We test radio links and computer vision for customers, each time at the customer's own site and often far from any runway. We need an electric fixed-wing drone that takes off and lands vertically, as a flying testbed.

1. Quantity: about ten a year. It is a middle-priced product: cost matters, but flight time matters more.
2. It takes off and lands on short grass, without runway, catapult or net.
3. It flies for 2 hours on one charge, including one take-off and one landing.
4. It carries our equipment: a vision computer (65 x 88 x 48 mm, 150 g), a camera that looks straight down (24 x 24 x 14 mm, 22 g) and a video radio (44 x 68 x 18 mm, 55 g).
5. It lifts a further 250 g of a customer's equipment, next to the camera.
6. Take-off mass with our equipment: 3.7 kg.
7. Span: no more than 2.25 m. For the car it comes apart with hand tools and without soldering, and no piece is longer than 1.6 m.
8. It runs from six-cell lithium packs, 22.2 V nominal, to suit our chargers.
9. It withstands turns and gusts of 4 times its weight.
10. It flies in dry weather, in air from -10 to 40 °C. It may stand in full sun, where its skin reaches 70 °C.
11. One person can change the pack, and can cut the power to every motor, without tools.
12. The maker is a small prototype workshop. It can't pay for moulds at this volume, it can't laminate or cut composites, and its plastic parts must stay under 300 mm in every direction.

# The design

**Two hours rule out flying on rotors alone**

With our equipment the aircraft comes to 4.4 kg, or 43 N. With the customer's 250 g it is 4.65 kg, or 45.6 N. Hovering draws about 35 A at 22.2 V, or 777 W. A wing needs about 131 W at cruise (an estimate, to be tested). That gap decides the layout.

| Layout | At the brief's limits | Verdict |
|---|---|---|
| Multicopter | 777 W x 2 h = 1,554 Wh, five times the pack chosen here | Too heavy |
| Tail-sitter | One set of motors, but the camera looks at the horizon in the hover and the tail must stand on grass | Loses the downward view |
| Tilting rotors | Saves the 182 g cruise motor; needs moving leads, and pivots and locks that each bear 20 N | Too many special joints for ten a year |
| Four fixed lift rotors and one cruise propeller | Lift motors are dead weight in cruise, but no rotor mount moves | Chosen |

The pack holds 22.2 V x 14 Ah = 311 Wh and weighs 1.03 kg. Eighty seconds of hover take 17 Wh and two hours of cruise take 262 Wh, so a tenth remains.

**Wing, tail and balance**

The chord is 210 mm and the area 0.41 m². With a lift coefficient of 1.24 it stalls at √(2 x 43.2 / (1.225 x 0.41 x 1.24)) = 11.8 m/s. Cruise is about 1.3 times that, 15.4 m/s. The 12% section is about 25 mm deep, enough for a 12 mm spar and a cable duct 35 mm wide.

The tail could ride on the lift booms, lengthened aft. But then neither wing would come off without parting the tail. Instead the pod runs out into its own tail boom, which three 8 mm carbon tubes stiffen. That leaves no room for a pusher behind the pod, so the propeller pulls from the nose. It must park level for landing.

The lift rotors stand 256 mm ahead of the wing's leading edge and 422 mm behind it, so their middle is at 83 mm. The centre of gravity is estimated at 80 mm. The extra 250 g beside the camera moves it forward by 0.25 x 272 / 4.65 = 15 mm.

**Carrying 4 g through tubes that come apart**

Half the lift at 4 g is 91 N, and it acts about 345 mm outside the wing root: 31 N m. The weight of wing and boom relieves about 12 N m. The main spar, 12 x 10 mm, has a section modulus of 88 mm³, so 20 N m gives about 230 MPa. A roll-wrapped tube bears about 500 MPa. In the pod the left and right main spars plug into one 14 mm carbon sleeve of 119 mm³, which sees 168 MPa.

Nylon grows by 0.11 mm per metre and kelvin, and carbon hardly at all. Over the 865 mm from the root socket to the tip, 50 K makes 4.8 mm. So the spars are glued only in the root segment, over 16 mm, and slide in every other seat.

**Lift booms**

Each boom is a 16 x 14 mm carbon tube, 678 mm long. A rotor's full 20 N acts 278 mm behind the saddle. That is 5.6 N m, or 33 MPa there (an estimated 67 MPa at the plug's window), and the rotor rises by 20 x 278³ / (3 x 70,000 x 1,331) = 1.5 mm. An upright 3 mm dowel clocks each motor housing and each saddle. Six M3 bolts hold a saddle to two thicker ribs in the wing.

**Drives against what they must do**

| Axis | Needed | Available |
|---|---|---|
| Front lift rotor, hover with the extra 250 g | 45.6 x 357 / 678 / 2 = 12.0 N, 0.20 N m | 20 N; 0.22 N m rated, 0.37 peak |
| Cruise propeller | about 120 W; at about 5,000 rpm, 120 / 524 = 0.23 N m | 0.45 N m rated |
| Elevator, 25 m/s | 0.3 x 383 Pa x 0.57 m x 0.062² = 0.25 N m | 0.35 x 17 / 15 = 0.40 N m peak |
| Aileron, 25 m/s | 0.3 x 383 x 0.42 x 0.052² = 0.13 N m | 0.40 N m peak |
| Rudder, 25 m/s | 0.3 x 383 x 0.24 x 0.060² = 0.10 N m | 0.40 N m peak |

Lift and cruise motors drive directly, each on two ball bearings. The lift motor sits on an aluminium plate, so that its screws clamp metal only and its heat spreads into the rotor's wash. Each lift controller sheds about 3 W through a heat sink of 14 K/W, and runs 42 K above the air.

**Pieces and processes at ten a year**

Moulded foam would make lighter shells, but every shape would need a mould. Sintered nylon needs none. Most wing segments end where the wing's job changes, at the root, the boom, the aileron and the tip, and each joint brings a rib at both sides to hold the thin skin.

| Pieces | Material | Process, and what it asks of the shape |
|---|---|---|
| Pod, wing, tail, hatches | PA12 | Sintered; skins 0.72 mm on wing and tail, 0.8 mm on the pod; rib windows let the powder out; tube seats stand upright so that they come out round |
| Saddles, housings, servo mounts, horns, small fittings | PA12 | Sintered; pivot holes and the holes for the booms' dowels reamed |
| Deck, rails, formers, firewall | Plywood, 2 and 3 mm | Laser-cut, tabbed or keyed, and glued |
| Motor plates | Aluminium 5052-H32, 1.5 mm | Laser-cut and tumbled |
| Booms, spars, sleeves, rods | Carbon fibre tube | Bought cut; the supplier also drills and windows the booms |
| Pushrods | Stainless steel 304, 2 mm | Cut, M2 thread at both ends |
| Latch spring | Stainless steel 304 | Coiled |
| Power board | FR4 | Four layers of heavy copper |

Motors, propellers, controllers, servos, pack, avionics, connectors, hinges and fasteners are bought.

**Wiring that parts with the wing**

A connector with two power poles and nine signal pins mates at each wing root as the wing slides on. Another mates at each saddle as the boom is bolted up. Lift power runs through the wing's duct and then inside the boom. The tail's leads run inside the tail boom.

The pack's plug sits just under the main hatch, and its socket is held in a cradle, so one hand pulls it. At their peaks the motors draw 4 x 25 + 40 = 140 A; the plug bears 150 A for a minute.

**Assembly and service**

The plywood frame is glued first, then the pod sections round it, then the tail boom over its tubes, then the tail. Each wing is built outward on its spars, and the tip goes on last. The booms are bolted under the wings, the wings slide into the pod, and one M3 screw locks each. The power board, flight controller and computer go in through the hatches and come out that way; the radio goes in before the pod is closed. To change the pack, slide the latch, open the main hatch, pull the plug, close that hatch again, lift off the front hatch, open the strap, slide the pack 7 mm aft and lift it by its loop.

**Check against the brief**

The model below doesn't yet have what needs 5 and 6 call for. Its release waits for both, for the costing, the tail boom's stress from warmth and the test of a sample pack, and for the clear circle's radius and the gust test that a failed lift rotor calls for.

| Need | Verdict |
|---|---|
| 1. Ten a year, middle price | No moulds; not costed, which has to be done before release |
| 2. Vertical, on grass | Thrust is 80 / 45.6 = 1.75 times the weight; belly landing to be tested |
| 3. 2 hours | To be tested; calculated with a tenth of the pack left, or 1.75 h if a fifth is kept |
| 4. Our equipment | Met: computer and radio on the deck, camera over a window in the belly, all drawn at the brief's sizes; their 227 g are in the 4.4 kg |
| 5. Further 250 g | Missed in part: it is lifted, but there is no mount for it beside the camera; at an estimated 141 W, 2 hours leave 311 - 282 - 19 = 10 Wh, 3% of the pack. The pod's front section must get a mount there, whose mass costs some flight time. Only 30 to 40 mm is free at each side of the camera, under the leads to the nose, so the buyer has to give the equipment's size, and the room has to be worked out from it. For the buyer: with a fifth of the pack kept, is (249 - 19) / 141 = 1.6 h enough with this load? |
| 6. 3.7 kg | Missed: 4.4 kg |
| 7. Span, pieces | Met: 2.02 m; longest piece 1.38 m; two lock screws |
| 8. 22.2 V | Met: six cells in series, 22.2 V nominal, 25.2 V full |
| 9. 4 g | To be tested; spar at 230 MPa of about 500 |
| 10. Climate | Wing and tail surfaces have room to grow. The tail boom has none, as it is glued to its carbon tubes at every section: 50 K strains its nylon by 0.55%, and the stress from that must be worked out before release. Stiffness of warm nylon, and the pack's capacity at -10 °C, to be tested |
| 11. No tools | Met: latch, hatches, strap and plug work by hand; the one plug, pulled with about 60 N, cuts all five motors |
| 12. Workshop | Met: longest printed part 246 mm of 300; no moulds, and the carbon comes cut and drilled |

The mass is the main trade-off. Taking the 0.7 kg out of the pack would leave about 100 Wh, less than an hour. The skins of wing and tail are already at the thinnest wall that this process gives. So the buyer has to choose: 4.4 kg for 2 hours, or 3.7 kg for less than one? The smaller pack would need cells for more current, as 4.5 Ah of the present ones give 22.5 A and the hover would take 35 x (3.7 / 4.4)^1.5 = 27 A. The aircraft would need a new balance, as its centre of gravity would move 0.7 x 200 / 3.7 = 38 mm aft.

Other weak spots:
- A full pitch command in the hover twists the booms by an estimated 1.7°, through the nylon wing. The hover's control has to be worked out with that twist.
- The tips hang to within 29 mm of the belly's level, so the parked aircraft leans on one of them. Take-off from that lean is to be tested on grass.
- With four lift rotors, a failed one in the hover loses the aircraft. Up to 4.65 kg can then fall on someone, so the flight controller is set to stop all other motors at once (that no gust sets this off is to be tested), and take-off and landing need a circle clear of people, its radius to be worked out from height, speed and wind.
- The pack's 300 Wh/kg is at the top of what is sold, so a sample must be weighed and discharged before release.

design.py (build123d, millimetres) builds the pieces and their assembly, and ends with product, the parts list, where each made piece names the folder of its shop programs. Its other words: bodies: what moves as one, the first standing still; joins: how the copies of a body hold; joints: a tree, each at 0 in the pose drawn; after: joints that move first; holds_by: the pair that keeps a setting, or hand, or load; stops: copies that meet at the end of a range; loops: pins that close a linkage; springs: their two ends; cables: drawn only; order: each copy with the way it comes from, and how far; show: about six seconds of the product at work; stands: false if it is held, hung or bolted down; yearly: how many are made in a year; spec: the ratings, loads, sizes and flows of such a product; drives: what moves each axis; tools: tool points with their payload; balances: it walks, flies, swims or balances. Part 1 of 4:

FILE: design.py
"""A 4+1 quadplane of 2021 mm span: a printed airframe on carbon tubes, four fixed lift rotors and a tractor propeller.

Airframe coordinates: x runs along the left wing, y aft from the wing's leading edge, h up from the wing's chord plane.
"""
import math
from functools import cache
from itertools import pairwise
from typing import NamedTuple

from build123d import *


class Foil(NamedTuple):
    """A NACA four-digit section; thickness and camber are shares of the chord."""
    chord: float
    thick: float
    camber: float = 0.0


HOVER = 177.8
SIDES = (1, -1)                # left, right

SKIN = 0.72                    # wings and tail
WALL = 0.8                     # fuselage
RIB = 0.9
RIB_RIM, WIDE_RIM = 2.4, 3.6   # what a window leaves of a rib, and of one at the root or the boom
TAIL_RIM = 2                   # and of one in the tail
COLLAR, COLLAR_WALL = 5, 0.9   # length and wall of a rib's seat for a tube
WEB = 3                        # ties a seat in the tail to the skin
EDGE = 1.0                     # thickness of trailing edges
FIT = 0.3                      # a printed bore over its tube
RUN = 0.1                      # a reamed bore that turns on its tube
LEAD = 0.3                     # lead-in of bores
GAP, END_GAP = 0.8, 0.6        # round a control surface's nose, and at each of its ends
SUN_GAP = 1.8                  # at the outer end of aileron and rudder: room for the scatter of printed lengths, and for uneven warmth
LIP_ANGLE = 33                 # a cove's lips end this far ahead of the hinge
M3_CLEAR, INSERT_D, INSERT_L = 3.4, 4.0, 5           # heat-set insert M3 x 5, set from behind so that its screw draws it against a shoulder
SCREW_CLEAR, SCREW_PILOT, SCREW_L = 2.4, 1.8, 6.5    # tapping screw 2.2

# ---- Wing
WING = Foil(210, 0.12, 0.04)
WING_SEAMS = (82, 257, 435, 505, 680, 750, 926, 963)
ROOT_X, AILERON_X, TIP_X = WING_SEAMS[0], (WING_SEAMS[3], WING_SEAMS[6]), WING_SEAMS[-1]
STUB_X = 50                                          # the wing's stubs start here, inside the pod
SPAR_Y, SPAR_D, SPAR_BORE = 52, 12, 10               # roll-wrapped carbon tube
REAR_SPAR_Y, REAR_SPAR_D, REAR_SPAR_BORE = 158, 8, 7
NOSE_ROD_Y, NOSE_ROD_D, NOSE_ROD_BORE, NOSE_ROD_X = 32, 4, 3, 114
SPAR_H, SPAR_END = 8, 974
ANCHOR = 16                                          # the spars are glued over this length at the root, and slide in every other seat
SLEEVE_WALL, SLEEVE_PLAY = 1, 0.1                    # the spars plug into carbon sleeves
DUCT_Y = (80, 115)                                   # the two webs of the cable duct
DUCT_WINDOW, DUCT_POST = 40, 5                       # usual pitch of the windows in them, and what stands between
WING_WINDOWS = ((6, 26), (38, 43), (61, 77), (83, 112), (118, 150), (166, 184))    # in the ribs
ROOT_WEB = (WING_WINDOWS[2][0], WING_WINDOWS[4][1])  # the root rib is closed here: it passes the wing's torque from the skin to the two spars
STUB_WINDOWS = ((8, 40), (63, 77), (117, 127), (167, 182))
# x, h, leading edge, roll, thickness and camber of the drooped tip's sections; the trailing edge keeps its station
TIP_ROWS = ((963, 0, 0, 0, 0.12, 0.04), (971, 0, 3, 2, 0.12, 0.04), (980, -1, 11, 10, 0.12, 0.038), (989, -4, 25, 26, 0.12, 0.032),
            (996, -11, 43, 48, 0.115, 0.024), (1000, -21, 61, 68, 0.11, 0.016), (1002, -32, 78, 79, 0.11, 0.01),
            (1003, -44, 94, 85, 0.11, 0.006), (1004, -56, 110, 85, 0.11, 0.003), (1005, -68, 126, 85, 0.11, 0))
LOCK_X, LOCK_Y, LOCK_H, LOCK_SIZE = 74, 135, 1, (13, 9, 6)                         # the wing's lock tongue
CONNECTOR, CONNECTOR_R, CONNECTOR_PLAY = (28, 9, 12), 2, 0.2                       # a half of the 9 + 2 connector at each wing root and boom
CUP, CUP_X, PIN_BLOCK = 4, 9, (11, 4, 3)             # its two solder cups, and its nine signal pins between them
AILERON_RANGE = (-28, 22)                            # trailing edge down, up
AILERON_PIN_Y, PIN_D, PIN_L = 176, 2, 12             # dowels between the segments
HORN_FEET, HORN_PLATE = ((-5.5, 172), (5.5, 172), (0, 186)), 1.2

# ---- Servos, in their own frame: z is the output shaft, x the length of the case
SERVO_CASE, SERVO_SHAFT_X = (23, 12, 27), 6          # a standard micro servo
SERVO_LUG_Z, SERVO_LUG, SERVO_LUG_SPAN, SERVO_HOLES = -8, 2, 32, 28
SERVO_MID = SERVO_CASE[0] / 2 - SERVO_SHAFT_X
ARM_L, ARM_Z, ARM_T, HORN_L = 15, 1.5, 2, 17
PUSHROD_D, PUSHROD_THREAD = 2, 10                    # M2 at both ends
CLEVIS, CLEVIS_SLOT, CLEVIS_SEAT = (16, 4.4, 4.6), (6, 2.2), 9                     # the pushrod ends so far from the pin
LINK_HOLE, LINK_PIN = 2.05, 2                        # a reamed hole, and the clevis's pin in it
COVER_T, COVER_LEDGE, COVER_CORNER = 1.2, 2.5, 3.2
WING_COVER, FIN_COVER, PITOT_COVER = (-17.5, 28.5, -56, 11), (-17.5, 28.5, -32, 8), (-17.5, 28.5, -25, 25)    # x0, x1, z0, z1
WING_SERVO_X, WING_SERVO_Y = 586, 93
FIN_SERVO_Y, FIN_SERVO_H = 850, 47
TAIL_SERVO_AT, TAIL_FRAME = (28, 815, -2), (36, 15.5)
PITOT_X, PITOT_AT, PITOT_D, PITOT_L = -470, (24, -31), 6, 40                       # under the right wing; (y, h) of its mouth
STATIC_AT, PITOT_FREE, PYLON_END = 18, 24, 53        # from the mouth to the static holes, to the pylon and to its end
AIRSPEED, HOSE_D = (18, 18, 8), 2.5                  # the sensor on the pitot's cover

# ---- Lift booms
BOOM_X, BOOM_H, BOOM_D, BOOM_BORE = 363, -20, 16, 14
ROTOR_Y = (-256, 422)
SADDLE_Y, SADDLE_W, SADDLE_WALL = (8, 144), 30, 1.1
BOLT_X, BOLT_Y, BOLT_SEAT, BOLT_L, SADDLE_INSERT_H = 11, (20, 75, 134), 11.5, 25, -8
BOOM_PLUG_H = -3.5                                   # the boom's connector mates here, as the boom is bolted on
BOOM_PIN_D, BOOM_PIN_L, HOUSING_PIN_Y = 3, 22, -15   # upright dowels clock the saddle and both housings on the boom
BOOM_PIN_PLAY, SADDLE_PIN_H, HOUSING_PIN_H = 0.05, -29, -10.5
BOOM_PIN_HOLE, BOOM_END_PLAY = 3.02, 0.5             # reamed through both walls; the dowel places a housing, not the sawn end
HOUSING_W, HOUSING_L, HOUSING_STRAIGHT, HOUSING_END_R, HOUSING_WALL = 40, 60, 10, 17, 1.2
HOUSING_TOP, HOUSING_BOTTOM, HOUSING_GAP = 15, -11, 0.8                            # from the boom's axis
MOTOR_PLATE_T, MOTOR_PLATE_HOLE = 1.5, 17            # the housing's lid is of aluminium, and carries the motor
CLAMP_AT, CLAMP_INSERT_H = (11.5, 20.5), -5.5
LIFT_ESC, LIFT_ESC_Y = (27, 12, 5), 10
SINK, SINK_Y, SINK_FINS = (25, 25, 5), 3.5, 7        # its heat sink, in a window of the floor
LEAD_SLOT, LEAD_SLOT_Y, TOP_VENT = (13, 8), 23, (10, 3)                            # in the top, beyond the motor's rim
LINER_WALL, LINER_DEPTH = 1, 3                       # nylon lines the leads' slot
LIFT_PROP_ANGLE, PROP_HUB_T, PROP_SCREWS = 53, 6, 12
# radius, chord, thickness, pitch angle and set-back of a blade's sections
LIFT_BLADE = ((15, 9, 4.0, 0, 0), (27, 9, 3.6, 3, 0), (35, 24, 3.0, 13, 2), (85, 17, 2.0, 10, 1), (137, 9, 1.2, 7, 0))


class Motor(NamedTuple):
    """An outrunner with twelve teeth and fourteen magnets; z runs from its mounting face toward the propeller."""
    d: float
    base: float
    ring: tuple
    cap: float
    stator_d: float
    stack: tuple
    shaft: float
    bearing: tuple
    holes: tuple


LIFT_HOLES = tuple((12.5 * math.cos(a), 12.5 * math.sin(a)) for a in map(math.radians, (45, 135, 225, 315)))             # 4 x M3 on a circle of 25
LIFT = Motor(40, 4, (5.5, 23), 28, 34, (9, 19), 4, (9, 4), LIFT_HOLES)
CRUISE = Motor(35, 6, (7, 43), 48, 28, (12, 38), 5, (11, 5), ((12.5, 0), (-12.5, 0), (0, 9.5), (0, -9.5)))              # 4 x M3, 25 by 19
TEETH, MAGNETS = 12, 14

# ---- Cruise drive
THRUST_H, FIREWALL_Y, FIREWALL_T = -6, -290, 3
FIREWALL_D, FIREWALL_VENTS, WASHER_T = 62, 19, 0.5
FIREWALL_KEY, GUSSET_L = (2, 4), 26                  # two keys clock the firewall in its seat
DRIVE_PIN = (3, 4)                                   # two pins clock the propeller on the motor
CRUISE_PROP_Z, CRUISE_HUB, CRUISE_PROP_ANGLE, PROP_SHAFT = 59, (20, 11), 17, 6     # M6, left-hand, which the propeller's drag tightens
CRUISE_BLADE = ((6, 13, 9, 20, 0), (20, 16, 7, 36, 0), (42, 25, 5, 34, 0), (75, 31, 3.8, 24, 0), (110, 28, 2.8, 17, 0),
                (145, 20, 2.0, 13, 1), (168, 13, 1.4, 11, 2), (178, 5, 1.0, 10, 3))
SPINNER_D, SPINNER_L = 28, 23
CRUISE_ESC, CRUISE_ESC_Y, CRUISE_SHELF_H = (30, 52, 12), -246, -39

# ---- Fuselage: y, half width, top, bottom, widest line, fullness above and below (2 is an ellipse)
POD_ROWS = ((-323, 30, 24, -36, -6, 2, 2), (-270, 47, 30, -62, -9, 2.1, 2.1), (-214, 60, 32, -83, -13, 2.3, 2.3), (-130, 64, 34, -93, -21, 3.2, 3.4),
            (-45, 66, 36, -96, -28, 4, 4.6), (97, 66, 36, -97, -30, 4.3, 4.8), (221, 61, 36, -95, -29, 4.3, 4.8), (250, 58, 36, -93, -28, 4.3, 4.8),
            (298, 51, 35, -88, -26, 4.2, 4.6), (340, 45, 35, -72, -18, 4.3, 4.4), (430, 32, 35, -33, 1, 4, 4), (467, 28, 34, -20, 7, 4, 4),
            (551, 27, 33, -21, 6, 4, 4), (745, 26, 32, -22, 5, 4, 4), (945, 25, 31, -21, 5, 4, 4), (988, 25, 30, -13, 8, 4, 4), (997, 23, 28, -9, 9, 4, 4))
POD_SEAMS = (-323, -214, -17, 97, 221, 298, 467, 503, 551, 745, 988, 997)
FLANGE, SPIGOT, SPIGOT_PLAY = 4, 3, 0.2              # ring frames, and the lip that locates the next section
FLOOR_FRAMES, PLAIN_FRAMES = (-110, -55, 12, 150), (-174, 245, 365, 400)
KEEL, KEEL_X, KEEL_Y = (1.1, 6), (-24, 0, 24), (-174, 298)                         # ribs in the belly, which it lands on
TAPER_KEEL_X, LATTICE = (-24, -12, 0, 12, 24), (1.1, 5)                            # keels, longerons and diagonals carry the tail's tubes on to the frame
DIAGONALS = (((221, 22), (298, -60)), ((298, -60), (365, 22)), ((365, -38), (436, 22)))
DRAIN_D, DRAIN_X, DRAIN_Y = 3, 12, (-131, -107, -88, -46, 20)
MOUTH_D = 41
NOSE_SCREW_Y, NOSE_SEAT, NOSE_LUG = -221, 4.2, (6.5, 12.5)                         # depths under the skin
INLET_Y, OUTLET_Y, VENT_X, VENT = -262, 335, (-18, -6, 6, 18), (4, 26)             # cooling slots in the belly
TUBE_D, TUBE_BORE = 8, 7
UPPER_TUBE, LOWER_TUBE = (16.5, 22.5), (0, -13)      # x, h of the tubes in the tail boom
UPPER_TUBE_Y, LOWER_TUBE_Y, TUBE_FRAME_Y = (432, 975), (432, 945), 436
BULKHEAD_HOLE, BULKHEAD_H = 30, 8                    # the tail's leads pass through the bulkheads
BULKHEAD_WINDOW, BULKHEAD_WINDOW_AT = 9, (15, -8)
# hatches: front edge, rear edge, half widths there, radius of the corners
FRONT_HATCH, MAIN_HATCH, REAR_HATCH = (-169, -50, 45, 41, 1.5), (-11, 216, 32, 31, 4.5), (314, 388, 27, 23, 4.5)
HATCH_T, HATCH_PLAY, HATCH_LEDGE, HATCH_FLOOR = 0.9, 0.5, 3.5, 10
LEDGE_DEPTH = 2                                      # of a ledge's underside, under the skin
HATCH_SEAM = (0.6, 0.3)                              # the pod's seam runs on across the main hatch, as a groove
STIFFENER_X, MAGNET_X = 16, 24                       # under the main hatch; and the front one's, which end at its magnets
TONGUE = (16, 4, 1.2)                                # the front hatch hooks under its ledge: width, reach, thickness
BAY_Y, COAMING = (4, 152), 8                         # no ledge here: fingers reach the pack's plug, and the power board comes out
MAGNET_D, MAGNET_T, MAGNET_DEPTH, MAGNET_IN, MAGNET_TAB = 6, 3, 5, 6, 9
HINGE_LEAF, HINGE_T, HINGE_R = 8, 1, 2
MAIN_HINGE_L, REAR_HINGE_L, REAR_HINGE_X = 60, 13, 14
LATCH_Y, LATCH_BODY, LATCH_WALL, LATCH_CHAMFER, LATCH_TRAVEL, LATCH_REACH = 222, (11, 27, 6.6), 1.2, 0.6, 5, 2.5
BOLT_BAR, SPRING_D, SPRING_WIRE, SPRING_FITTED, SPRING_FREE = (8, 4.8), 4, 0.4, 13, 17

# ---- Plywood frame and equipment
PLY, RAIL_X, DECK_H = 2, 36, -56                     # inner face of the rails, underside of the deck
RAIL_OUTLINE = ((-178, -60), (-140, -72), (212, -72), (212, -24), (178, 20), (32, 20), (-22, -26), (-178, -26))
RAIL_WINDOWS = (((-163, -49), (-66, -49), (-66, -33), (-163, -33)), ((-52, -49), (-2, -49), (-22, -32), (-52, -32)), ((8, -46), (38, 8), (-12, -27)),
                ((18, -49), (84, -49), (51, -6)), ((95, -46), (128, 13), (68, 13), (62, -6)), ((106, -49), (147, -49), (147, -4), (138, 8)),
                ((159, -49), (204, -49), (204, -26), (178, 4), (170, -5), (159, -7)))
RAIL_SLOTS, RAIL_SLOT_H, RAIL_SLOT_W = ((-95, -70), (-40, -3), (27, 77), (85, 135), (165, 203)), -64, 7    # between the shoes
DECK_Y, DECK_TABS, TAB_L, TAB_PLAY = (-176, 210), (-160, -88, -10, 60, 130, 190), 14, 0.25
DECK_WINDOWS = ((-160, -126, 48), (-114, -78, 48), (-66, -42, 48), (-30, 30, 48), (42, 80, 48), (94, 118, 48), (132, 148, 48), (172, 198, 28))    # from, to, width
FORMER_Y, FORMER_H, FORMER_TAB = (-171, -60, 152), 26, 10
BATTERY, BATTERY_Y, BATTERY_SLIDE = (68, 96, 77), -120, 7                          # six pouch cells, upright; slid aft, it has 4.5 at each end in the hatch
OUTLET, OUTLET_X, OUTLET_END = (9, 12, 7.5), 13.5, -100                            # its leads leave its top, lying flat and pointing aft
PACK_LEAD_D, BOW_AT = 6.5, (-36, 6)                  # they hang in a bow, lowest at this y and h
BATTERY_STRAP_Y, LOOP, LOOP_Y = -137, (16, 30, 7), -109                            # a loop of webbing lifts it
STRAP_W, STRAP_T = 20, 1.2
COMPUTER, COMPUTER_Y, COMPUTER_STRAP_Y = (65, 88, 48), 0, 18                       # it comes out through the front hatch
COMPUTER_SLIDE = 12                                  # first so far forward, from under the main socket
BOARD, BOARD_Y, BOARD_HOLES, BOARD_T = (60, 88), 106, (52, 38), 1.6                # it lifts out between the sleeves
SOCKET_AT, POLE = (23, 34.5), 3.6                    # its upright XT60 sockets, with half their pitch
MAIN_AT, MAIN_POLE, MAIN_HOLE = (-14, -36), 7, 4.4   # the pack's leads are soldered in here
SIGNAL_Y, AUX_AT = 28, ((7, -38), (0, 39))           # its small sockets
SPACER_L, STANDOFF_L = 5, 15
PLATE, PLATE_T = (60, 46), 2                         # the avionics plate leaves both ends of the board open to the hatch
FC_SIZE, FC_HOLES = 40, 30.5                         # the 30.5 mm pattern of flight controllers
DAMPER_D, DAMPER_H, DAMPER_NECK, DAMPER_HEAD = 8, 7, 4, (5.2, 1.5)
RADIO, RADIO_Y = (44, 68, 18), 194
RECEIVER, RECEIVER_AT = (12, 30, 6), (29, 182)
GNSS, GNSS_AT = (28, 28, 10), ((-192, 7), (345, 8))                                # y, h of the shelves
CAMERA, CAMERA_AT, LENS = (24, 24, 14), (-192, -72), (14, 10)                      # looks down
LIDAR, LIDAR_AT = (35, 21, 13), (272, -85)           # looks down
MAIN_PLUG, GRIP = (27, 13, 20), 0.08                 # a half of the pack's connector, and the contacts' grip
MAIN_PLUG_Y, MAIN_PLUG_H = 33, 23                    # they mate here, just under the main hatch
WAIST, WAIST_AT = (2, 1), 13                         # width and depth of the socket's waist, so far behind its face
HOLDER_WALL, HOLDER_SCREW_X, HOLDER_ARM, HOLDER_WEB = 1.8, 19.5, 8, 6
HOLDER_CAP_T = 1.2

# ---- Tail
TAIL, TAIL_Y, TAIL_H = Foil(138, 0.10), 837, 11
TAIL_SEAMS, ELEVATOR_RANGE = (27, 175, 318, 336), (-25, 25)
TAIL_SPAR_Y, TAIL_SPAR_D, TAIL_SPAR_BORE, TAIL_ROD_END = 868, 6, 5, 334
ELEVATOR_Y, HINGE_ROD_D, HINGE_ROD_BORE = 913, 4, 3
JOINER_D, JOINER_END = 6, 45                         # the torque tube that ties both elevators together
DOWEL_OFFSET = 13                                    # a lever's dowel stands so far behind the hinge
TIE_END, TIE_SLOT = 38, 3.2                          # the elevator's is a rod through the tail, which clocks both halves alike
TAIL_PIN_Y = 898                                     # dowels set the tailplane's incidence
TIP_SEAT = 10                                        # length of the seats in the tailplane's tip
FIN_SEAMS, FIN_TE, FIN_CHORDS, FIN_THICK, FIN_DOME = (33, 166, 289), 975, (177, 105), 0.11, 15
FIN_ROD_Y, RUDDER_Y, RUDDER_RANGE = 893, 915, (-25, 25)
FIN_SPAR_BACK, FIN_SPAR_H, FIN_SOCKET_H = 14, 284, 19
FIN_LEAD_Y = 828                                     # the rudder servo's lead goes down here

# ---- Worked out from the sizes above
AIR = Pos(0, 0, HOVER)
UP, DOWN, LEFT, RIGHT, AFT, FORE = (0, 0, 1), (0, 0, -1), (1, 0, 0), (-1, 0, 0), (0, 1, 0), (0, -1, 0)
FOOT = (Align.CENTER, Align.CENTER, Align.MIN)
HEAD = (Align.CENTER, Align.CENTER, Align.MAX)
DUCT_MID = sum(DUCT_Y) / 2
DECK_TOP = DECK_H + PLY
BOARD_H = DECK_TOP + SPACER_L
PLATE_H = BOARD_H + BOARD_T + STANDOFF_L
PLATE_TOP = PLATE_H + PLATE_T
FC_BASE = PLATE_TOP + DAMPER_H
ESC_FLOOR = HOUSING_BOTTOM + HOUSING_WALL
HOUSING_RIM = HOUSING_TOP - MOTOR_PLATE_T
COVER_Y = SERVO_CASE[1] / 2 + COVER_T                # outer face of a servo's cover
ELEVATOR_X = TAIL_SERVO_AT[0] + ARM_Z + ARM_T
RUDDER_H = FIN_SERVO_H - ARM_Z
HORN_X = WING_SERVO_X - ARM_Z - ARM_T / 2


# ======================================================================== sections and small tools

def surface(foil, y, side):
    """Height of the upper (1) or lower (-1) surface, or of the mean line (0), at y behind the leading edge."""
    s = y / foil.chord
    half = 5 * foil.thick * (0.2969 * math.sqrt(s) - 0.126 * s - 0.3516 * s ** 2 + 0.2843 * s ** 3 - 0.1036 * s ** 4)
    mean = foil.camber * (1 - ((s - 0.4) / (0.4 if s < 0.4 else 0.6)) ** 2)
    return foil.chord * (mean + side * half) + side * s * EDGE / 2


def slope(foil, y, side):
    return (surface(foil, y + 0.01, side) - surface(foil, y - 0.01, side)) / 0.02


def half_depth(foil, y):
    return (surface(foil, y, 1) - surface(foil, y, -1)) / 2


@cache
def airfoil(foil, inset=0.0, hinge=None):
    """The section, or what lies inset inside it; with hinge, the control surface behind it with its round nose."""
    end = foil.chord
    while inset and half_depth(foil, end) < inset + 0.4:
        end -= 0.25

    def point(y, side):
        lean = slope(foil, y, side)
        step = side * inset / math.hypot(1, lean)
        return y + lean * step, surface(foil, y, side) - step

    stations = [hinge + (end - hinge) * k / 5 for k in range(6)] if hinge else [end * (1 - math.cos(k * math.pi / 32)) for k in range(1, 17)]
    upper, lower = ([point(y, side) for y in stations] for side in (1, -1))
    if hinge:
        nose = (hinge - half_depth(foil, hinge) + inset, surface(foil, hinge, 0))
        edges = [Edge.make_spline(upper[::-1]), Edge.make_three_point_arc(upper[0], nose, lower[0]), Edge.make_spline(lower)]
    else:
        points = [*upper[::-1], (inset, 0), *lower]
        edges = [Edge.make_spline(points, parameters=list(range(len(points))))]
    return Face(Wire([*edges, Edge.make_line(lower[-1], upper[-1])]))


def cove(foil, hinge):
    """Radius of the hollow that a control surface turns in, and where its lips end."""
    radius = half_depth(foil, hinge) + GAP
    return radius, hinge - radius * math.sin(math.radians(LIP_ANGLE))


def fixed_section(foil, hinge, inset=0.0):
    """The section ahead of a control surface."""
    radius, lips = cove(foil, hinge)
    with BuildSketch() as section:
        add(airfoil(foil, inset))
        with Locations((lips - 2 * inset, 0)):
            Rectangle(foil.chord, foil.chord, align=(Align.MIN, Align.CENTER), mode=Mode.SUBTRACT)
        with Locations((hinge, surface(foil, hinge, 0))):
            Circle(radius + inset, mode=Mode.SUBTRACT)
    return section.sketch


def bands(face, spans):
    """The parts of a section that lie within the spans of its chord."""
    with BuildSketch() as parts:
        for start, end in spans:
            with Locations(((start + end) / 2, 0)):
                Rectangle(end - start, 100)
        add(face, mode=Mode.INTERSECT)
    return parts.sketch


def block(xs, ys, zs):
    (x0, x1), (y0, y1), (z0, z1) = sorted(xs), sorted(ys), sorted(zs)
    return Solid.make_box(x1 - x0, y1 - y0, z1 - z0, Plane((x0, y0, z0)))


def rod(d, start, end):
    way = Vector(end) - Vector(start)
    return Solid.make_cylinder(d / 2, way.length, Plane(start, z_dir=way))


def bore(d, start, end):
    """A hole with a lead-in at its start."""
    way = Vector(end) - Vector(start)
    return rod(d, start, end).fuse(Solid.make_cone(d / 2 + LEAD, d / 2, LEAD, Plane(start, z_dir=way)))


def insert_hole(length):
    """Its insert lies from z = 0 to its shoulder; the screw comes from z = length."""
    return rod(INSERT_D, (0, 0, -1), (0, 0, INSERT_L)).fuse(rod(M3_CLEAR, (0, 0, INSERT_L), (0, 0, length)))


def about(middle, size):
    return middle - size / 2, middle + size / 2


def corners(width, length):
    return [(sx * width / 2, sy * length / 2) for sx in SIDES for sy in SIDES]


def seat(point, way):
    """A place whose z points the given way."""
    return Location(Plane(point, z_dir=way))


def spot(place, *point):
    return (place * Pos(*point)).position


def mirrored(piece):
    with BuildPart() as other:
        add(piece)
        mirror(about=Plane.YZ, mode=Mode.REPLACE)
    return other.part


def panel(outline, room, windows, tubes, xs, bays=1, web=0):
    """A straight segment of a flying surface from xs[0] to xs[1]: a skin, a rib at the ends of each bay, and seats for its tubes (y, h, bore).

    web: the height of the webs that tie the first tube's seats to both skins.
    """
    x0, x1 = xs
    ribs = [x0 + (x1 - x0 - RIB) * k / bays for k in range(bays + 1)]
    seats = [(x0, x0 + COLLAR), *((x - 1, x + RIB + 1) for x in ribs[1:-1]), (x1 - COLLAR, x1)]
    with BuildPart() as segment:
        extrude(Plane.YZ.offset(x0) * outline, x1 - x0, dir=LEFT)
        for start, end in pairwise(ribs):
            extrude(Plane.YZ.offset(start + RIB) * room, end - start - RIB, dir=LEFT, mode=Mode.SUBTRACT)
        add([rod(d + 2 * COLLAR_WALL, (a, y, h), (b, y, h)) for y, h, d in tubes for a, b in seats])
        if web:
            add([block(span, about(y, WEB), about(h, web)) for y, h, _ in tubes[:1] for span in seats])
        extrude(Plane.YZ.offset(x0) * windows, x1 - x0, dir=LEFT, mode=Mode.SUBTRACT)
        add([bore(d, (x, y, h), ((x0 + x1) / 2, y, h)) for y, h, d in tubes for x in xs], mode=Mode.SUBTRACT)
    return segment.part


# ======================================================================== servo bays and linkages

def under_wing(x, y):
    """The frame of a servo that lies on a cover flush with the wing's underside."""
    middle = y + SERVO_MID
    lean = math.atan(slope(WING, middle, -1))
    chordwise, inward = Vector(0, math.cos(lean), math.sin(lean)), Vector(0, -math.sin(lean), math.cos(lean))
    return Location(Plane(Vector(x, middle, surface(WING, middle, -1)) + inward * COVER_Y - chordwise * SERVO_MID, x_dir=chordwise, z_dir=RIGHT))


def fin_foil(h):
    share = (h - FIN_SEAMS[0]) / (FIN_SEAMS[-1] - FIN_SEAMS[0])
    return Foil(FIN_CHORDS[0] + (FIN_CHORDS[1] - FIN_CHORDS[0]) * share, FIN_THICK)


AILERON_H = surface(WING, REAR_SPAR_Y, 0)
WING_SERVO = under_wing(WING_SERVO_X, WING_SERVO_Y)
RIGHT_SERVO = under_wing(-WING_SERVO_X, WING_SERVO_Y) * Rot(180, 0, 0)
PITOT_BAY = under_wing(PITOT_X, WING_SERVO_Y)
FIN_SERVO = Location(Plane((fin_foil(FIN_SERVO_H).chord * FIN_THICK / 2 - COVER_Y, FIN_SERVO_Y, FIN_SERVO_H), x_dir=AFT, z_dir=DOWN))
TAIL_SERVO = Location(Plane(TAIL_SERVO_AT, x_dir=AFT, z_dir=LEFT))
LUG_HOLES = [SERVO_MID + side * SERVO_HOLES / 2 for side in SIDES]


def cover_screws(cover):
    x0, x1, z0, z1 = cover
    return [(x, z) for x in (x0 + COVER_CORNER, x1 - COVER_CORNER) for z in (z0 + COVER_CORNER, z1 - COVER_CORNER)]


def with_bay(segment, envelope, place, cover):
    """Opens a bay in a skin: a seat for the cover, a ledge, and four bosses for its screws."""
    x0, x1, z0, z1 = cover
    floor = COVER_Y - COVER_T
    with BuildPart() as frame:
        add(block((x0 - 1.2, x1 + 1.2), (floor - 1.2, COVER_Y + 3), (z0 - 1.2, z1 + 1.2)))
        add(block((x0 + COVER_LEDGE, x1 - COVER_LEDGE), (-10, 20), (z0 + COVER_LEDGE, z1 - COVER_LEDGE)), mode=Mode.SUBTRACT)
        add([rod(5, (x, floor, z), (x, floor - SCREW_L, z)) for x, z in cover_screws(cover)])
    with BuildPart() as part:
        add(segment)
        add(place * block((x0 + COVER_LEDGE, x1 - COVER_LEDGE), (-floor - 0.5, 20), (z0 + COVER_LEDGE, z1 - COVER_LEDGE)), mode=Mode.SUBTRACT)
        add((place * frame.part) & envelope)
        add(place * block((x0 - 0.2, x1 + 0.2), (floor, 20), (z0 - 0.2, z1 + 0.2)), mode=Mode.SUBTRACT)
        add([place * rod(SCREW_PILOT, (x, floor, z), (x, floor - SCREW_L, z)) for x, z in cover_screws(cover)], mode=Mode.SUBTRACT)
    return part.part


def cover_plate(cover):
    x0, x1, z0, z1 = cover
    with BuildPart() as plate:
        add(block((x0, x1), (COVER_Y - COVER_T, COVER_Y), (z0, z1)))
        fillet(plate.edges().filter_by(Axis.Y), 1.5)
        add([rod(SCREW_CLEAR, (x, 0, z), (x, COVER_Y, z)) for x, z in cover_screws(cover)], mode=Mode.SUBTRACT)
    return plate.part


def servo_mount(cover):
    """A cover that carries the servo by its lugs, on two posts; the arm comes out through a slot."""
    floor = COVER_Y - COVER_T
    with BuildPart() as mount:
        add(cover_plate(cover))
        for x, side in zip(LUG_HOLES, SIDES):
            add(block((x - side * 2.3, x + side * 3.2), (-3, floor), (SERVO_LUG_Z - SCREW_L, SERVO_LUG_Z)))
            add(rod(SCREW_PILOT, (x, 0, SERVO_LUG_Z), (x, 0, SERVO_LUG_Z - SCREW_L)), mode=Mode.SUBTRACT)
        add(block((-9.5, 9.5), (0, COVER_Y), (ARM_Z - GAP, ARM_Z + ARM_T + GAP)), mode=Mode.SUBTRACT)
        free = -SERVO_CASE[2] - 4 - cover[2] - 2 * COVER_CORNER
        if free > 10:                                # a cross of ribs stiffens the free end
            with Locations(Plane((SERVO_MID, floor, cover[2] + 2 * COVER_CORNER + free / 2), x_dir=LEFT, z_dir=FORE)):
                for side in SIDES:
                    Box(40, 1.2, 2.5, rotation=(0, 0, side * 27), align=FOOT)
    return mount.part


def make_wing_servo_mount_left():
    return servo_mount(WING_COVER)


def make_wing_servo_mount_right():
    with BuildPart() as mount:
        add(servo_mount(WING_COVER))
        mirror(about=Plane.XZ, mode=Mode.REPLACE)
    return mount.part


def make_fin_servo_mount():
    return servo_mount(FIN_COVER)


def make_tail_servo_mount():
    """A cup in the side of the tail boom; the elevator servo stands in its floor."""
    with BuildPart() as cup:
        with Locations((SERVO_MID, 0, 0)):
            Box(*TAIL_FRAME, -SERVO_LUG_Z + SCREW_L - 1.5, align=HEAD)
            Box(TAIL_FRAME[0] + 3, TAIL_FRAME[1] + 3, 1, align=HEAD)
            Box(SERVO_LUG_SPAN + 2, SERVO_CASE[1] + 1, -SERVO_LUG_Z, align=HEAD, mode=Mode.SUBTRACT)
            Box(SERVO_CASE[0] + 0.5, SERVO_CASE[1] + 1, SERVO_CASE[2], align=HEAD, mode=Mode.SUBTRACT)
        add([rod(SCREW_PILOT, (x, 0, 0), (x, 0, -SERVO_CASE[2])) for x in LUG_HOLES], mode=Mode.SUBTRACT)
    return cup.part


def make_servo():
    with BuildPart() as case:
        with Locations((SERVO_MID, 0, -2)):
            Box(SERVO_CASE[0], SERVO_CASE[1], SERVO_CASE[2] - 2, align=HEAD)
        fillet(case.edges().filter_by(Axis.Z), 1)
        Cylinder(5.5, 2, align=HEAD)
        with Locations((SERVO_MID, 0, SERVO_LUG_Z)):
            Box(SERVO_LUG_SPAN, SERVO_CASE[1] - 2, SERVO_LUG, align=FOOT)
        add([rod(SCREW_CLEAR, (x, 0, 0), (x, 0, SERVO_LUG_Z)) for x in LUG_HOLES], mode=Mode.SUBTRACT)
        Cylinder(2.55, 6, align=HEAD, mode=Mode.SUBTRACT)
    return case.part


def make_servo_arm():
    """The output shaft with its arm, which points along y."""
    with BuildPart() as arm:
        with BuildSketch(Plane.XY.offset(ARM_Z)):
            Circle(3.5)
            with Locations((0, ARM_L)):
                Circle(2.3)
            Polygon((3.5, 0), (2.3, ARM_L), (-2.3, ARM_L), (-3.5, 0), align=None)
            with Locations((0, ARM_L)):
                Circle(LINK_HOLE / 2, mode=Mode.SUBTRACT)
        extrude(amount=ARM_T)
        add(rod(5, (0, 0, -5.9), (0, 0, ARM_Z)))
        add(rod(7, (0, 0, 0.1), (0, 0, ARM_Z)))
    return arm.part


class Link(NamedTuple):
    """A servo's place, its arm's turn, the middle of the horn's hole, and the side that the clevis pins come from."""
    servo: Location
    turn: float
    horn: Vector
    way: tuple

    @property
    def arm(self):
        return self.servo * Rot(0, 0, self.turn)

    @property
    def pin(self):
        return spot(self.arm, 0, ARM_L, ARM_Z + ARM_T / 2)

    @property
    def length(self):
        """Of the pushrod, between its two clevises."""
        return (self.horn - self.pin).length - 2 * CLEVIS_SEAT

    @property
    def clevises(self):
        return [Location(Plane(here, x_dir=there - here, z_dir=self.way)) for here, there in ((self.pin, self.horn), (self.horn, self.pin))]

    @property
    def pushrod(self):
        return self.clevises[0] * seat((CLEVIS_SEAT, 0, 0), LEFT)


LINKS = {"left aileron": Link(WING_SERVO, 0, Vector(HORN_X, REAR_SPAR_Y, AILERON_H - HORN_L), RIGHT),
         "right aileron": Link(RIGHT_SERVO, 180, Vector(-HORN_X, REAR_SPAR_Y, AILERON_H - HORN_L), LEFT),
         "elevator": Link(TAIL_SERVO, 180, Vector(ELEVATOR_X - ARM_T / 2, ELEVATOR_Y, TAIL_H - HORN_L), LEFT),
         "rudder": Link(FIN_SERVO, 0, Vector(HORN_L, RUDDER_Y, RUDDER_H - ARM_T / 2), UP)}


def pushrod(length):
    """A straight rod with a thread at each end; half a turn of a clevis moves the neutral by 0.7 degrees, and pins and hinge leave 0.9 of play."""
    with BuildPart() as wire:
        Cylinder(PUSHROD_D / 2, length, align=FOOT)
    return wire.part


def make_clevis():
    """Its pin lies on z, and the pushrod comes in along x."""
    length, width, height = CLEVIS
    with BuildPart() as clevis:
        with BuildSketch():
            with Locations(((length - width / 2) / 2, 0)):
                RectangleRounded(length + width / 2, width, 1.5)
            Circle(LINK_PIN / 2, mode=Mode.SUBTRACT)
        extrude(amount=height / 2, both=True)
        add([block((-width, CLEVIS_SLOT[0]), (-width, width), about(0, CLEVIS_SLOT[1])), rod(PUSHROD_D, (CLEVIS_SLOT[0], 0, 0), (length, 0, 0))], mode=Mode.SUBTRACT)
    return clevis.part


def make_clevis_pin():
    with BuildPart() as pin:
        Cylinder(LINK_PIN / 2, CLEVIS[2])
        with Locations((0, 0, CLEVIS[2] / 2)):
            Cylinder(LINK_PIN / 2 + 0.5, 0.5, align=FOOT)
    return pin.part


def make_aileron_pushrod():
    return pushrod(LINKS["left aileron"].length)


def make_elevator_pushrod():
    return pushrod(LINKS["elevator"].length)


def make_rudder_pushrod():
    return pushrod(LINKS["rudder"].length)


def horn_seat(dx, y):
    """On the underside of the aileron, which is flat there; z points out of it."""
    lean = slope(WING, HORN_FEET[0][1] + 6, -1)
    return seat((dx, y, surface(WING, HORN_FEET[0][1], -1) + lean * (y - HORN_FEET[0][1])), (0, lean, -1))


def make_aileron_horn():
    hole = (REAR_SPAR_Y, AILERON_H - HORN_L)
    front, rear = HORN_FEET[0][1] - 3, HORN_FEET[2][1] - 4
    with BuildPart() as horn:
        with BuildSketch(Plane(horn_seat(0, HORN_FEET[0][1]).position, x_dir=LEFT, z_dir=Plane(horn_seat(0, 0)).z_dir)):
            with Locations(*[(dx, HORN_FEET[0][1] - y) for dx, y in HORN_FEET]):
                Circle(3)
            make_hull()
        extrude(amount=HORN_PLATE)
        with BuildSketch(Plane.YZ):
            Polygon((hole[0] - 1.8, hole[1] + 2.1), (hole[0] + 1.2, hole[1] - 2.5), (rear, surface(WING, rear, -1) - 0.6), (front, surface(WING, front, -1) - 0.6), align=None)
            with Locations(hole):
                Circle(2.9)
                Circle(LINK_HOLE / 2, mode=Mode.SUBTRACT)
        extrude(amount=ARM_T / 2, both=True)
        add([horn_seat(*foot) * rod(SCREW_CLEAR, (0, 0, -1), (0, 0, 2)) for foot in HORN_FEET], mode=Mode.SUBTRACT)
    return horn.part


def tail_lever(hole):
    """It sits on the hinge line, and a dowel behind that takes its torque."""
    with BuildPart() as lever:
        with BuildSketch():
            Circle(4.5)
            with Locations((DOWEL_OFFSET, 0), (0, -HORN_L)):
                Circle(2.8)
            Polygon((0, 4.5), (-0.3, -8), (-2.75, 0.5 - HORN_L), (2.2, -HORN_L - 1.7), (DOWEL_OFFSET + 2.2, -1.7), (DOWEL_OFFSET, 2.8), align=None)
            Circle(hole / 2, mode=Mode.SUBTRACT)
            with Locations((DOWEL_OFFSET, 0)):
                Circle((PIN_D + FIT) / 2, mode=Mode.SUBTRACT)
            with Locations((0, -HORN_L)):
                Circle(LINK_HOLE / 2, mode=Mode.SUBTRACT)
        extrude(amount=ARM_T)
    return lever.part


def make_elevator_lever():
    return tail_lever(JOINER_D + FIT)


def make_rudder_lever():
    return tail_lever(HINGE_ROD_D + RUN)


# ======================================================================== wing

WING_TUBES = ((NOSE_ROD_Y, SPAR_H, NOSE_ROD_D + FIT), (SPAR_Y, SPAR_H, SPAR_D + FIT), (REAR_SPAR_Y, AILERON_H, REAR_SPAR_D + FIT))
WING_SPANS = list(pairwise(WING_SEAMS))


def wing_envelope(xs):
    """Reaches into the middle of the skin: it trims what stands inside the wing."""
    return Solid.extrude(Plane.YZ.offset(xs[0]) * airfoil(WING, SKIN / 2), (xs[1] - xs[0], 0, 0))


def duct_windows(xs, bays):
    """The windows in both webs of the duct; a post stands at each rib."""
    count = bays * max(round((xs[1] - xs[0]) / bays / DUCT_WINDOW), 1)
    pitch = (xs[1] - xs[0] - RIB) / count
    with BuildPart() as windows:
        for y in DUCT_Y:
            with BuildSketch(Plane.XZ.offset(-y)):
                with Locations(((xs[0] + xs[1]) / 2, surface(WING, y, 0))):
                    with GridLocations(pitch, 1, count, 1):
                        RectangleRounded(pitch - DUCT_POST, 2 * (half_depth(WING, y) - RIB_RIM), 4)
            extrude(amount=SKIN, both=True)
    return windows.solids()


@cache
def wing_segment(xs, aileron=False, bays=1):
    with BuildSketch() as room:
        add(fixed_section(WING, REAR_SPAR_Y, SKIN) if aileron else airfoil(WING, SKIN))
        with Locations(*[(y, 0) for y in DUCT_Y]):
            Rectangle(SKIN, WING.chord, mode=Mode.SUBTRACT)
    spans = (*WING_WINDOWS[:4], (WING_WINDOWS[4][0], REAR_SPAR_Y - 12)) if aileron else WING_WINDOWS
    outline = fixed_section(WING, REAR_SPAR_Y) if aileron else airfoil(WING)
    with BuildPart() as segment:
        add(panel(outline, room.sketch, bands(airfoil(WING, RIB_RIM), spans), WING_TUBES[:2] if aileron else WING_TUBES, xs, bays))
        add(duct_windows(xs, bays), mode=Mode.SUBTRACT)
    return segment.part


def from_zero(k):
    return 0, WING_SEAMS[k + 1] - WING_SEAMS[k]


def connector_window(near, far):
    """The seat of a connector that mates on z = 0."""
    with BuildPart() as window:
        with BuildSketch(Plane.XY.offset(near)):
            RectangleRounded(CONNECTOR[0] + CONNECTOR_PLAY, CONNECTOR[1] + CONNECTOR_PLAY, CONNECTOR_R)
        extrude(amount=far - near)
    return window.part


def root_connector(side):
    """Its z points from the plug in the wing to the socket in the pod."""
    return Location(Plane((side * ROOT_X, DUCT_MID, SPAR_H), x_dir=AFT, z_dir=(-side, 0, 0)))


def boom_connector(side):
    """Its z points from the plug in the saddle to the socket in the wing."""
    return Location(Plane((side * BOOM_X, DUCT_MID, BOOM_PLUG_H), x_dir=AFT, z_dir=UP))


def root_plug_window(side):
    return root_connector(side) * connector_window(-CONNECTOR[2], ROOT_X - STUB_X)


@cache
def make_wing_root_left():
    """Both spars are anchored here, in sockets with a web to each skin. The rest of the wing slides on them: its tip goes out 4.8 at 50 K warmer, and in 2.9 at 30 K colder."""
    anchor = (ROOT_X, ROOT_X + ANCHOR)
    with BuildPart() as segment:
        add(wing_segment(WING_SPANS[0], bays=2))
        for y, h, d in WING_TUBES[1:]:
            add([rod(d + 2 * COLLAR_WALL, (anchor[0], y, h), (anchor[1], y, h)), block(anchor, about(y, RIB), (-8, 25)) & wing_envelope(WING_SPANS[0])])
            add(bore(d, (anchor[0], y, h), (anchor[1], y, h)), mode=Mode.SUBTRACT)
        add(block((ROOT_X, ROOT_X + RIB), ROOT_WEB, (-8, 25)) & wing_envelope(WING_SPANS[0]))
        add(block((ROOT_X, ROOT_X + 4), DUCT_Y, (-8, 25)) & wing_envelope(WING_SPANS[0]))
        add(block((ROOT_X, ROOT_X + 3), about(LOCK_Y, 16), (-8, 25)) & wing_envelope(WING_SPANS[0]))
        add(block((ROOT_X - LOCK_SIZE[0], ROOT_X), about(LOCK_Y, LOCK_SIZE[1]), (LOCK_H, LOCK_H + LOCK_SIZE[2])))
        chamfer(segment.edges().group_by(Axis.X)[0], 0.8)
        add([root_plug_window(1), seat((LOCK_X, LOCK_Y, LOCK_H + LOCK_SIZE[2]), DOWN) * insert_hole(LOCK_SIZE[2])], mode=Mode.SUBTRACT)
    return segment.part


def make_wing_root_right():
    return mirrored(make_wing_root_left())


def boom_bolts(side):
    return [(side * BOOM_X + dx * BOLT_X, y) for y in BOLT_Y for dx in SIDES]


@cache
def make_wing_boom_left():
    """Two thicker ribs tie the boom's six bolts to both spars; the boom's socket is glued into a seat between them."""
    xs = WING_SPANS[1]
    with BuildPart() as ribs:
        for x in about(BOOM_X, 2 * BOLT_X):
            add(block(about(x, 1.2), (-5, WING.chord), (-10, 25)))
            extrude(Plane.YZ.offset(x - 0.6) * bands(airfoil(WING, WIDE_RIM), (WING_WINDOWS[3], (142, 150), WING_WINDOWS[5])), 1.2, dir=LEFT, mode=Mode.SUBTRACT)
            add([rod(d + 2 * COLLAR_WALL, (x - 3, y, h), (x + 3, y, h)) for y, h, d in WING_TUBES])
        for x, y in boom_bolts(1):
            add([rod(6, (x, y, -10), (x, y, BOLT_SEAT - 2)), rod(8.2, (x, y, BOLT_SEAT - 2), (x, y, 25))])
        add(block(about(BOOM_X, CONNECTOR[1] + 3), about(DUCT_MID, DUCT_Y[1] - DUCT_Y[0] - 3), (-10, BOOM_PLUG_H + 6)))
        add(block(about(BOOM_X, 2 * BOLT_X), about(DUCT_MID, 1.2), (-10, 0)))
        add(wing_envelope(xs), mode=Mode.INTERSECT)
    with BuildPart() as segment:
        add(wing_segment(xs))
        add(ribs.part)
        add([rod(M3_CLEAR, (x, y, -10), (x, y, 25)) for x, y in boom_bolts(1)], mode=Mode.SUBTRACT)
        add([rod(6.2, (x, y, BOLT_SEAT), (x, y, 25)) for x, y in boom_bolts(1)], mode=Mode.SUBTRACT)
        add([rod(d, (xs[0] + 2 * COLLAR, y, h), (xs[1] - 2 * COLLAR, y, h)) for y, h, d in WING_TUBES], mode=Mode.SUBTRACT)
        add(boom_connector(1) * connector_window(-5, CONNECTOR[2]), mode=Mode.SUBTRACT)
    return segment.part


def make_wing_boom_right():
    return mirrored(make_wing_boom_left())


def make_wing_link():
    return wing_segment(WING_SPANS[2])

def make_wing_pitot():
    xs = (-WING_SPANS[2][1], -WING_SPANS[2][0])
    return with_bay(wing_segment(xs), wing_envelope(xs), PITOT_BAY, PITOT_COVER)


@cache
def make_wing_servo_left():
    xs = WING_SPANS[3]
    return with_bay(wing_segment(xs, True), wing_envelope(xs), WING_SERVO, WING_COVER)


def make_wing_servo_right():
    return mirrored(make_wing_servo_left())


def make_wing_short():
    return wing_segment(from_zero(4), True)


def make_wing_outer():
    return wing_segment(from_zero(5), True)


def make_wing_end():
    return wing_segment(from_zero(6))


@cache
def make_wing_tip_left():
    """The tubes slide in its seats, and have room beyond them."""
    def sections(inset, nose):
        return [Plane((x, y + nose, h), x_dir=AFT, z_dir=(math.cos(math.radians(roll)), 0, -math.sin(math.radians(roll))))
                * airfoil(Foil(WING.chord - y - nose, thick, camber), inset) for x, h, y, roll, thick, camber in TIP_ROWS]

    with BuildPart() as room:
        loft(sections(SKIN + 0.04, 1.2))
        add(block((TIP_X + RIB, TIP_X + 100), (-10, 220), (TIP_ROWS[-1][1] + 1.5, 30)), mode=Mode.INTERSECT)
    with BuildPart() as tip:
        loft(sections(0, 0))
        add(room.part, mode=Mode.SUBTRACT)
        add([rod(d + 2 * COLLAR_WALL, (TIP_X, y, h), (TIP_X + 7, y, h)) for y, h, d in WING_TUBES])
        extrude(Plane.YZ.offset(TIP_X) * bands(airfoil(WING, RIB_RIM), WING_WINDOWS[2:]), RIB + 0.1, dir=LEFT, mode=Mode.SUBTRACT)
        add([bore(d, (TIP_X, y, h), (TIP_X + 7, y, h)) for y, h, d in WING_TUBES], mode=Mode.SUBTRACT)
    return tip.part


def make_wing_tip_right():
    return mirrored(make_wing_tip_left())


AILERON_SPANS = list(pairwise((AILERON_X[0] + END_GAP, *WING_SEAMS[4:6], AILERON_X[1] - SUN_GAP)))
AILERON_PIN_H = surface(WING, AILERON_PIN_Y, 0)


def aileron_segment(xs):
    tubes = ((REAR_SPAR_Y, AILERON_H, REAR_SPAR_D + RUN), (AILERON_PIN_Y, AILERON_PIN_H, PIN_D + FIT))
    windows = bands(airfoil(WING, 1.9), ((REAR_SPAR_Y + 7, AILERON_PIN_Y - 4), (AILERON_PIN_Y + 4, AILERON_PIN_Y + 16)))
    return panel(airfoil(WING, 0, REAR_SPAR_Y), airfoil(WING, SKIN, REAR_SPAR_Y), windows, tubes, xs)


@cache
def make_aileron_inner_left():
    with BuildPart() as aileron:
        add(aileron_segment(AILERON_SPANS[0]))
        for dx, y in HORN_FEET:
            foot = Pos(HORN_X, 0, 0) * horn_seat(dx, y)
            add((foot * rod(5, (0, 0, 2), (0, 0, -15))) & wing_envelope(AILERON_SPANS[0]))
            add(foot * rod(SCREW_PILOT, (0, 0, 2), (0, 0, -15)), mode=Mode.SUBTRACT)
    return aileron.part


def make_aileron_inner_right():
    return mirrored(make_aileron_inner_left())


def make_aileron_short():
    return aileron_segment(from_zero(4))


def make_aileron_outer():
    return aileron_segment((0, AILERON_SPANS[2][1] - AILERON_SPANS[2][0]))


PITOT_MOUTH = spot(PITOT_BAY.inverse(), PITOT_X, *PITOT_AT)
HOSE_WAY = ((PITOT_MOUTH.X + PITOT_L, PITOT_MOUTH.Y), (PITOT_MOUTH.X + PITOT_L + 5, PITOT_MOUTH.Y), (1, COVER_Y - COVER_T))


def make_pitot_mount():
    """A cover with a swept pylon, which holds the pitot-static tube clear of the wing; both hoses run up inside it to the sensor."""
    x, y = PITOT_MOUTH.X, PITOT_MOUTH.Y
    with BuildPart() as mount:
        add(cover_plate(PITOT_COVER))
        with BuildSketch():
            Polygon((x + PITOT_FREE + 1, y), (-14, COVER_Y - 0.5), (20, COVER_Y - 0.5), (x + PYLON_END, y), align=None)
        extrude(amount=2.6, both=True)
        add(rod(PITOT_D + 2.4, (x + PITOT_FREE, y, 0), (x + PYLON_END, y, 0)))
        add(rod(PITOT_D + FIT, (x, y, 0), (x + PITOT_L, y, 0)), mode=Mode.SUBTRACT)
        with BuildSketch():
            for start, end in pairwise(HOSE_WAY):
                SlotCenterPoint((Vector(start) + Vector(end)) / 2, end, 2 * HOSE_D + 1)
        extrude(amount=(HOSE_D + 0.5) / 2, both=True, mode=Mode.SUBTRACT)
    return mount.part


def make_pitot_tube():
    """The mouth feeds the inner tube, and four holes round its side feed the gallery about it."""
    with BuildPart() as tube:
        Cylinder(PITOT_D / 2, PITOT_L, align=FOOT)
        fillet(tube.edges().sort_by(Axis.Z)[0], 2)
        Cylinder(0.75, PITOT_L, align=FOOT, mode=Mode.SUBTRACT)
        add(Pos(0, 0, STATIC_AT - 1) * ring(PITOT_D - 1.4, 2.6, PITOT_L), mode=Mode.SUBTRACT)
        with PolarLocations(0, 4):
            add(rod(0.8, (2, 0, STATIC_AT), (PITOT_D, 0, STATIC_AT)), mode=Mode.SUBTRACT)
    return tube.part


# ======================================================================== lift booms

def carbon_tube(d, inside, length):
    with BuildPart() as tube:
        Cylinder(d / 2, length, align=FOOT)
        chamfer(tube.edges().filter_by(GeomType.CIRCLE), 0.2)
        Cylinder(inside / 2, length, align=FOOT, mode=Mode.SUBTRACT)
    return tube.part


BOOM_PIN_Y = (ROTOR_Y[0] - HOUSING_PIN_Y, BOLT_Y[2], ROTOR_Y[1] + HOUSING_PIN_Y)


def make_boom():
    """Woven carbon tube. Its supplier cuts the three dowel holes and the seat of the plug in one set-up, so that both rotors stand square to the saddle, and seals the cut edges with epoxy."""
    with BuildPart() as tube:
        add([rod(BOOM_D, (0, ROTOR_Y[0], 0), (0, ROTOR_Y[1], 0))])
        add([rod(BOOM_BORE, (0, ROTOR_Y[0], 0), (0, ROTOR_Y[1], 0))], mode=Mode.SUBTRACT)
        add(boom_connector(0) * connector_window(-BOOM_PLUG_H, BOOM_D), mode=Mode.SUBTRACT)
        add([rod(BOOM_PIN_HOLE, (0, y, -BOOM_D), (0, y, BOOM_D)) for y in BOOM_PIN_Y], mode=Mode.SUBTRACT)
    return tube.part


def make_saddle():
    """A sleeve round the boom under a flange that follows the wing, with a cross wall for each pair of bolts and a seat for the boom's plug."""
    y0, y1 = SADDLE_Y
    sleeve = BOOM_D + FIT + 2 * SADDLE_WALL
    with BuildPart() as saddle:
        extrude(Plane.YZ.offset(-SADDLE_W / 2) * (Pos(0, -SADDLE_WALL - 0.2) * bands(airfoil(WING), (SADDLE_Y,))), SADDLE_W, dir=LEFT)
        add(block(about(0, SADDLE_W), SADDLE_Y, (2, 30)), mode=Mode.SUBTRACT)
        add(rod(sleeve, (0, y0, BOOM_H), (0, y1, BOOM_H)))
        add(block(about(0, SADDLE_WALL), SADDLE_Y, (BOOM_H, 0)))
        add(block(about(0, CONNECTOR[1] + 3), about(DUCT_MID, CONNECTOR[0] + 3), (BOOM_H, 0)))
        for start, end in ((y0, y0 + SADDLE_WALL), *(about(y, 2 * SADDLE_WALL) for y in BOLT_Y)):
            with BuildSketch(Plane.XZ.offset(-start)):
                Polygon((-SADDLE_W / 2, 0), (-SADDLE_W / 2, BOOM_H + 8), (-7.5, BOOM_H - 5), (7.5, BOOM_H - 5), (SADDLE_W / 2, BOOM_H + 8), (SADDLE_W / 2, 0), align=None)
            extrude(amount=end - start, dir=AFT)
        add([rod(7.6, (x, y, 0), (x, y, SADDLE_INSERT_H - INSERT_L - 0.5)) for x, y in boom_bolts(0)])
        add(rod(BOOM_PIN_D + 4, (0, BOOM_PIN_Y[1], 0), (0, BOOM_PIN_Y[1], BOOM_H)))
        extrude(Plane.YZ.offset(-SADDLE_W) * airfoil(WING), 2 * SADDLE_W, dir=LEFT, mode=Mode.SUBTRACT)
        add([bore(BOOM_D + FIT, (0, y, BOOM_H), (0, DUCT_MID, BOOM_H)) for y in SADDLE_Y], mode=Mode.SUBTRACT)
        add(boom_connector(0) * connector_window(BOOM_H - BOOM_PLUG_H, 5), mode=Mode.SUBTRACT)
        add(rod(BOOM_PIN_D + BOOM_PIN_PLAY, (0, BOOM_PIN_Y[1], 0), (0, BOOM_PIN_Y[1], BOOM_H - sleeve)), mode=Mode.SUBTRACT)
        for x, y in boom_bolts(0):
            add([rod(INSERT_D, (x, y, SADDLE_INSERT_H), (x, y, SADDLE_INSERT_H - INSERT_L - 0.5)), rod(M3_CLEAR, (x, y, 0), (x, y, SADDLE_INSERT_H))], mode=Mode.SUBTRACT)
            add(block((x - math.copysign(INSERT_D / 2, x), 2 * x), about(y, INSERT_D), (SADDLE_INSERT_H - INSERT_L - 0.5, BOOM_H - sleeve)), mode=Mode.SUBTRACT)
    return saddle.part


def housing_plan(inset=0.0):
    """An oval of tangent arcs, with a short straight at each side."""
    half, straight = HOUSING_W / 2, HOUSING_STRAIGHT / 2
    centre = Vector(0, HOUSING_L / 2 - HOUSING_END_R)
    flank = (half ** 2 + (centre.Y - straight) ** 2 - HOUSING_END_R ** 2) / (2 * (half - HOUSING_END_R))
    meet = centre + (centre - Vector(half - flank, straight)).normalized() * (HOUSING_END_R - inset)
    with BuildSketch() as plan:
        with BuildLine():
            for way in SIDES:
                Line((way * (half - inset), -way * straight), (way * (half - inset), way * straight))
                RadiusArc((way * (half - inset), way * straight), meet * way, inset - flank)
                RadiusArc(meet * way, (-way * meet.X, way * meet.Y), inset - HOUSING_END_R)
                RadiusArc((-way * meet.X, way * meet.Y), (-way * (half - inset), way * straight), inset - flank)
        make_face()
    return plan.sketch


CLAMP_SCREWS = corners(2 * CLAMP_AT[0], 2 * CLAMP_AT[1])


@cache
def housing_half(height, floor):
    """One half of a motor housing, from the split to height; the boom comes in from -y, and lies in a cradle with its dowel in a hole."""
    way = math.copysign(1, height)
    split = Plane.XY.offset(way * HOUSING_GAP / 2)
    with BuildPart() as inside:
        extrude(split * housing_plan(HOUSING_WALL), abs(height) - floor - HOUSING_GAP / 2, dir=(0, 0, way))
        add([rod(BOOM_D + 3, (0, -HOUSING_L, 0), (0, 2, 0)), block(about(0, 3), (-HOUSING_L, 2 if floor else -MOTOR_PLATE_HOLE / 2), (-20, 20))], mode=Mode.SUBTRACT)
        add([rod(7.5, (x, y, -20), (x, y, 20)) for x, y in (*CLAMP_SCREWS, (0, HOUSING_PIN_Y))], mode=Mode.SUBTRACT)
    with BuildPart() as half:
        extrude(split * housing_plan(), abs(height) - HOUSING_GAP / 2, dir=(0, 0, way))
        if floor:
            chamfer(half.faces().sort_by(Axis.Z)[0].edges(), 0.8)
        add(inside.part, mode=Mode.SUBTRACT)
        add([rod(BOOM_D, (0, -HOUSING_L, 0), (0, BOOM_END_PLAY, 0)), rod(BOOM_BORE, (0, 0, 0), (0, 3, 0))], mode=Mode.SUBTRACT)
        add(rod(BOOM_PIN_D + BOOM_PIN_PLAY, (0, HOUSING_PIN_Y, -20), (0, HOUSING_PIN_Y, 20)), mode=Mode.SUBTRACT)
    return half.part


def liner_plan(grow=0.0):
    """The liner of the leads' slot, from under the motor's rim out through the housing's end."""
    with BuildSketch() as plan:
        with Locations((0, LEAD_SLOT_Y - LEAD_SLOT[1] / 2 - LINER_WALL - grow)):
            RectangleRounded(LEAD_SLOT[0] + 2 * (LINER_WALL + grow), HOUSING_L / 2, 2.5 + LINER_WALL + grow, align=(Align.CENTER, Align.MIN))
    return plan.sketch


def make_housing_top():
    """Open above, under the motor plate. The motor's three leads and the rotor's wash come in through a liner, which locates the plate and keeps the leads off its edge."""
    with BuildPart() as top:
        add(housing_half(HOUSING_RIM, 0))
        with BuildSketch(Plane.XY.offset(HOUSING_TOP - FIT)):
            add(housing_plan())
            add(liner_plan(), mode=Mode.INTERSECT)
            with Locations((0, LEAD_SLOT_Y)):
                RectangleRounded(*LEAD_SLOT, 2.5, mode=Mode.SUBTRACT)
        extrude(amount=LINER_DEPTH, dir=DOWN)
        add([rod(M3_CLEAR, (x, y, 0), (x, y, HOUSING_TOP)) for x, y in CLAMP_SCREWS], mode=Mode.SUBTRACT)
    return top.part
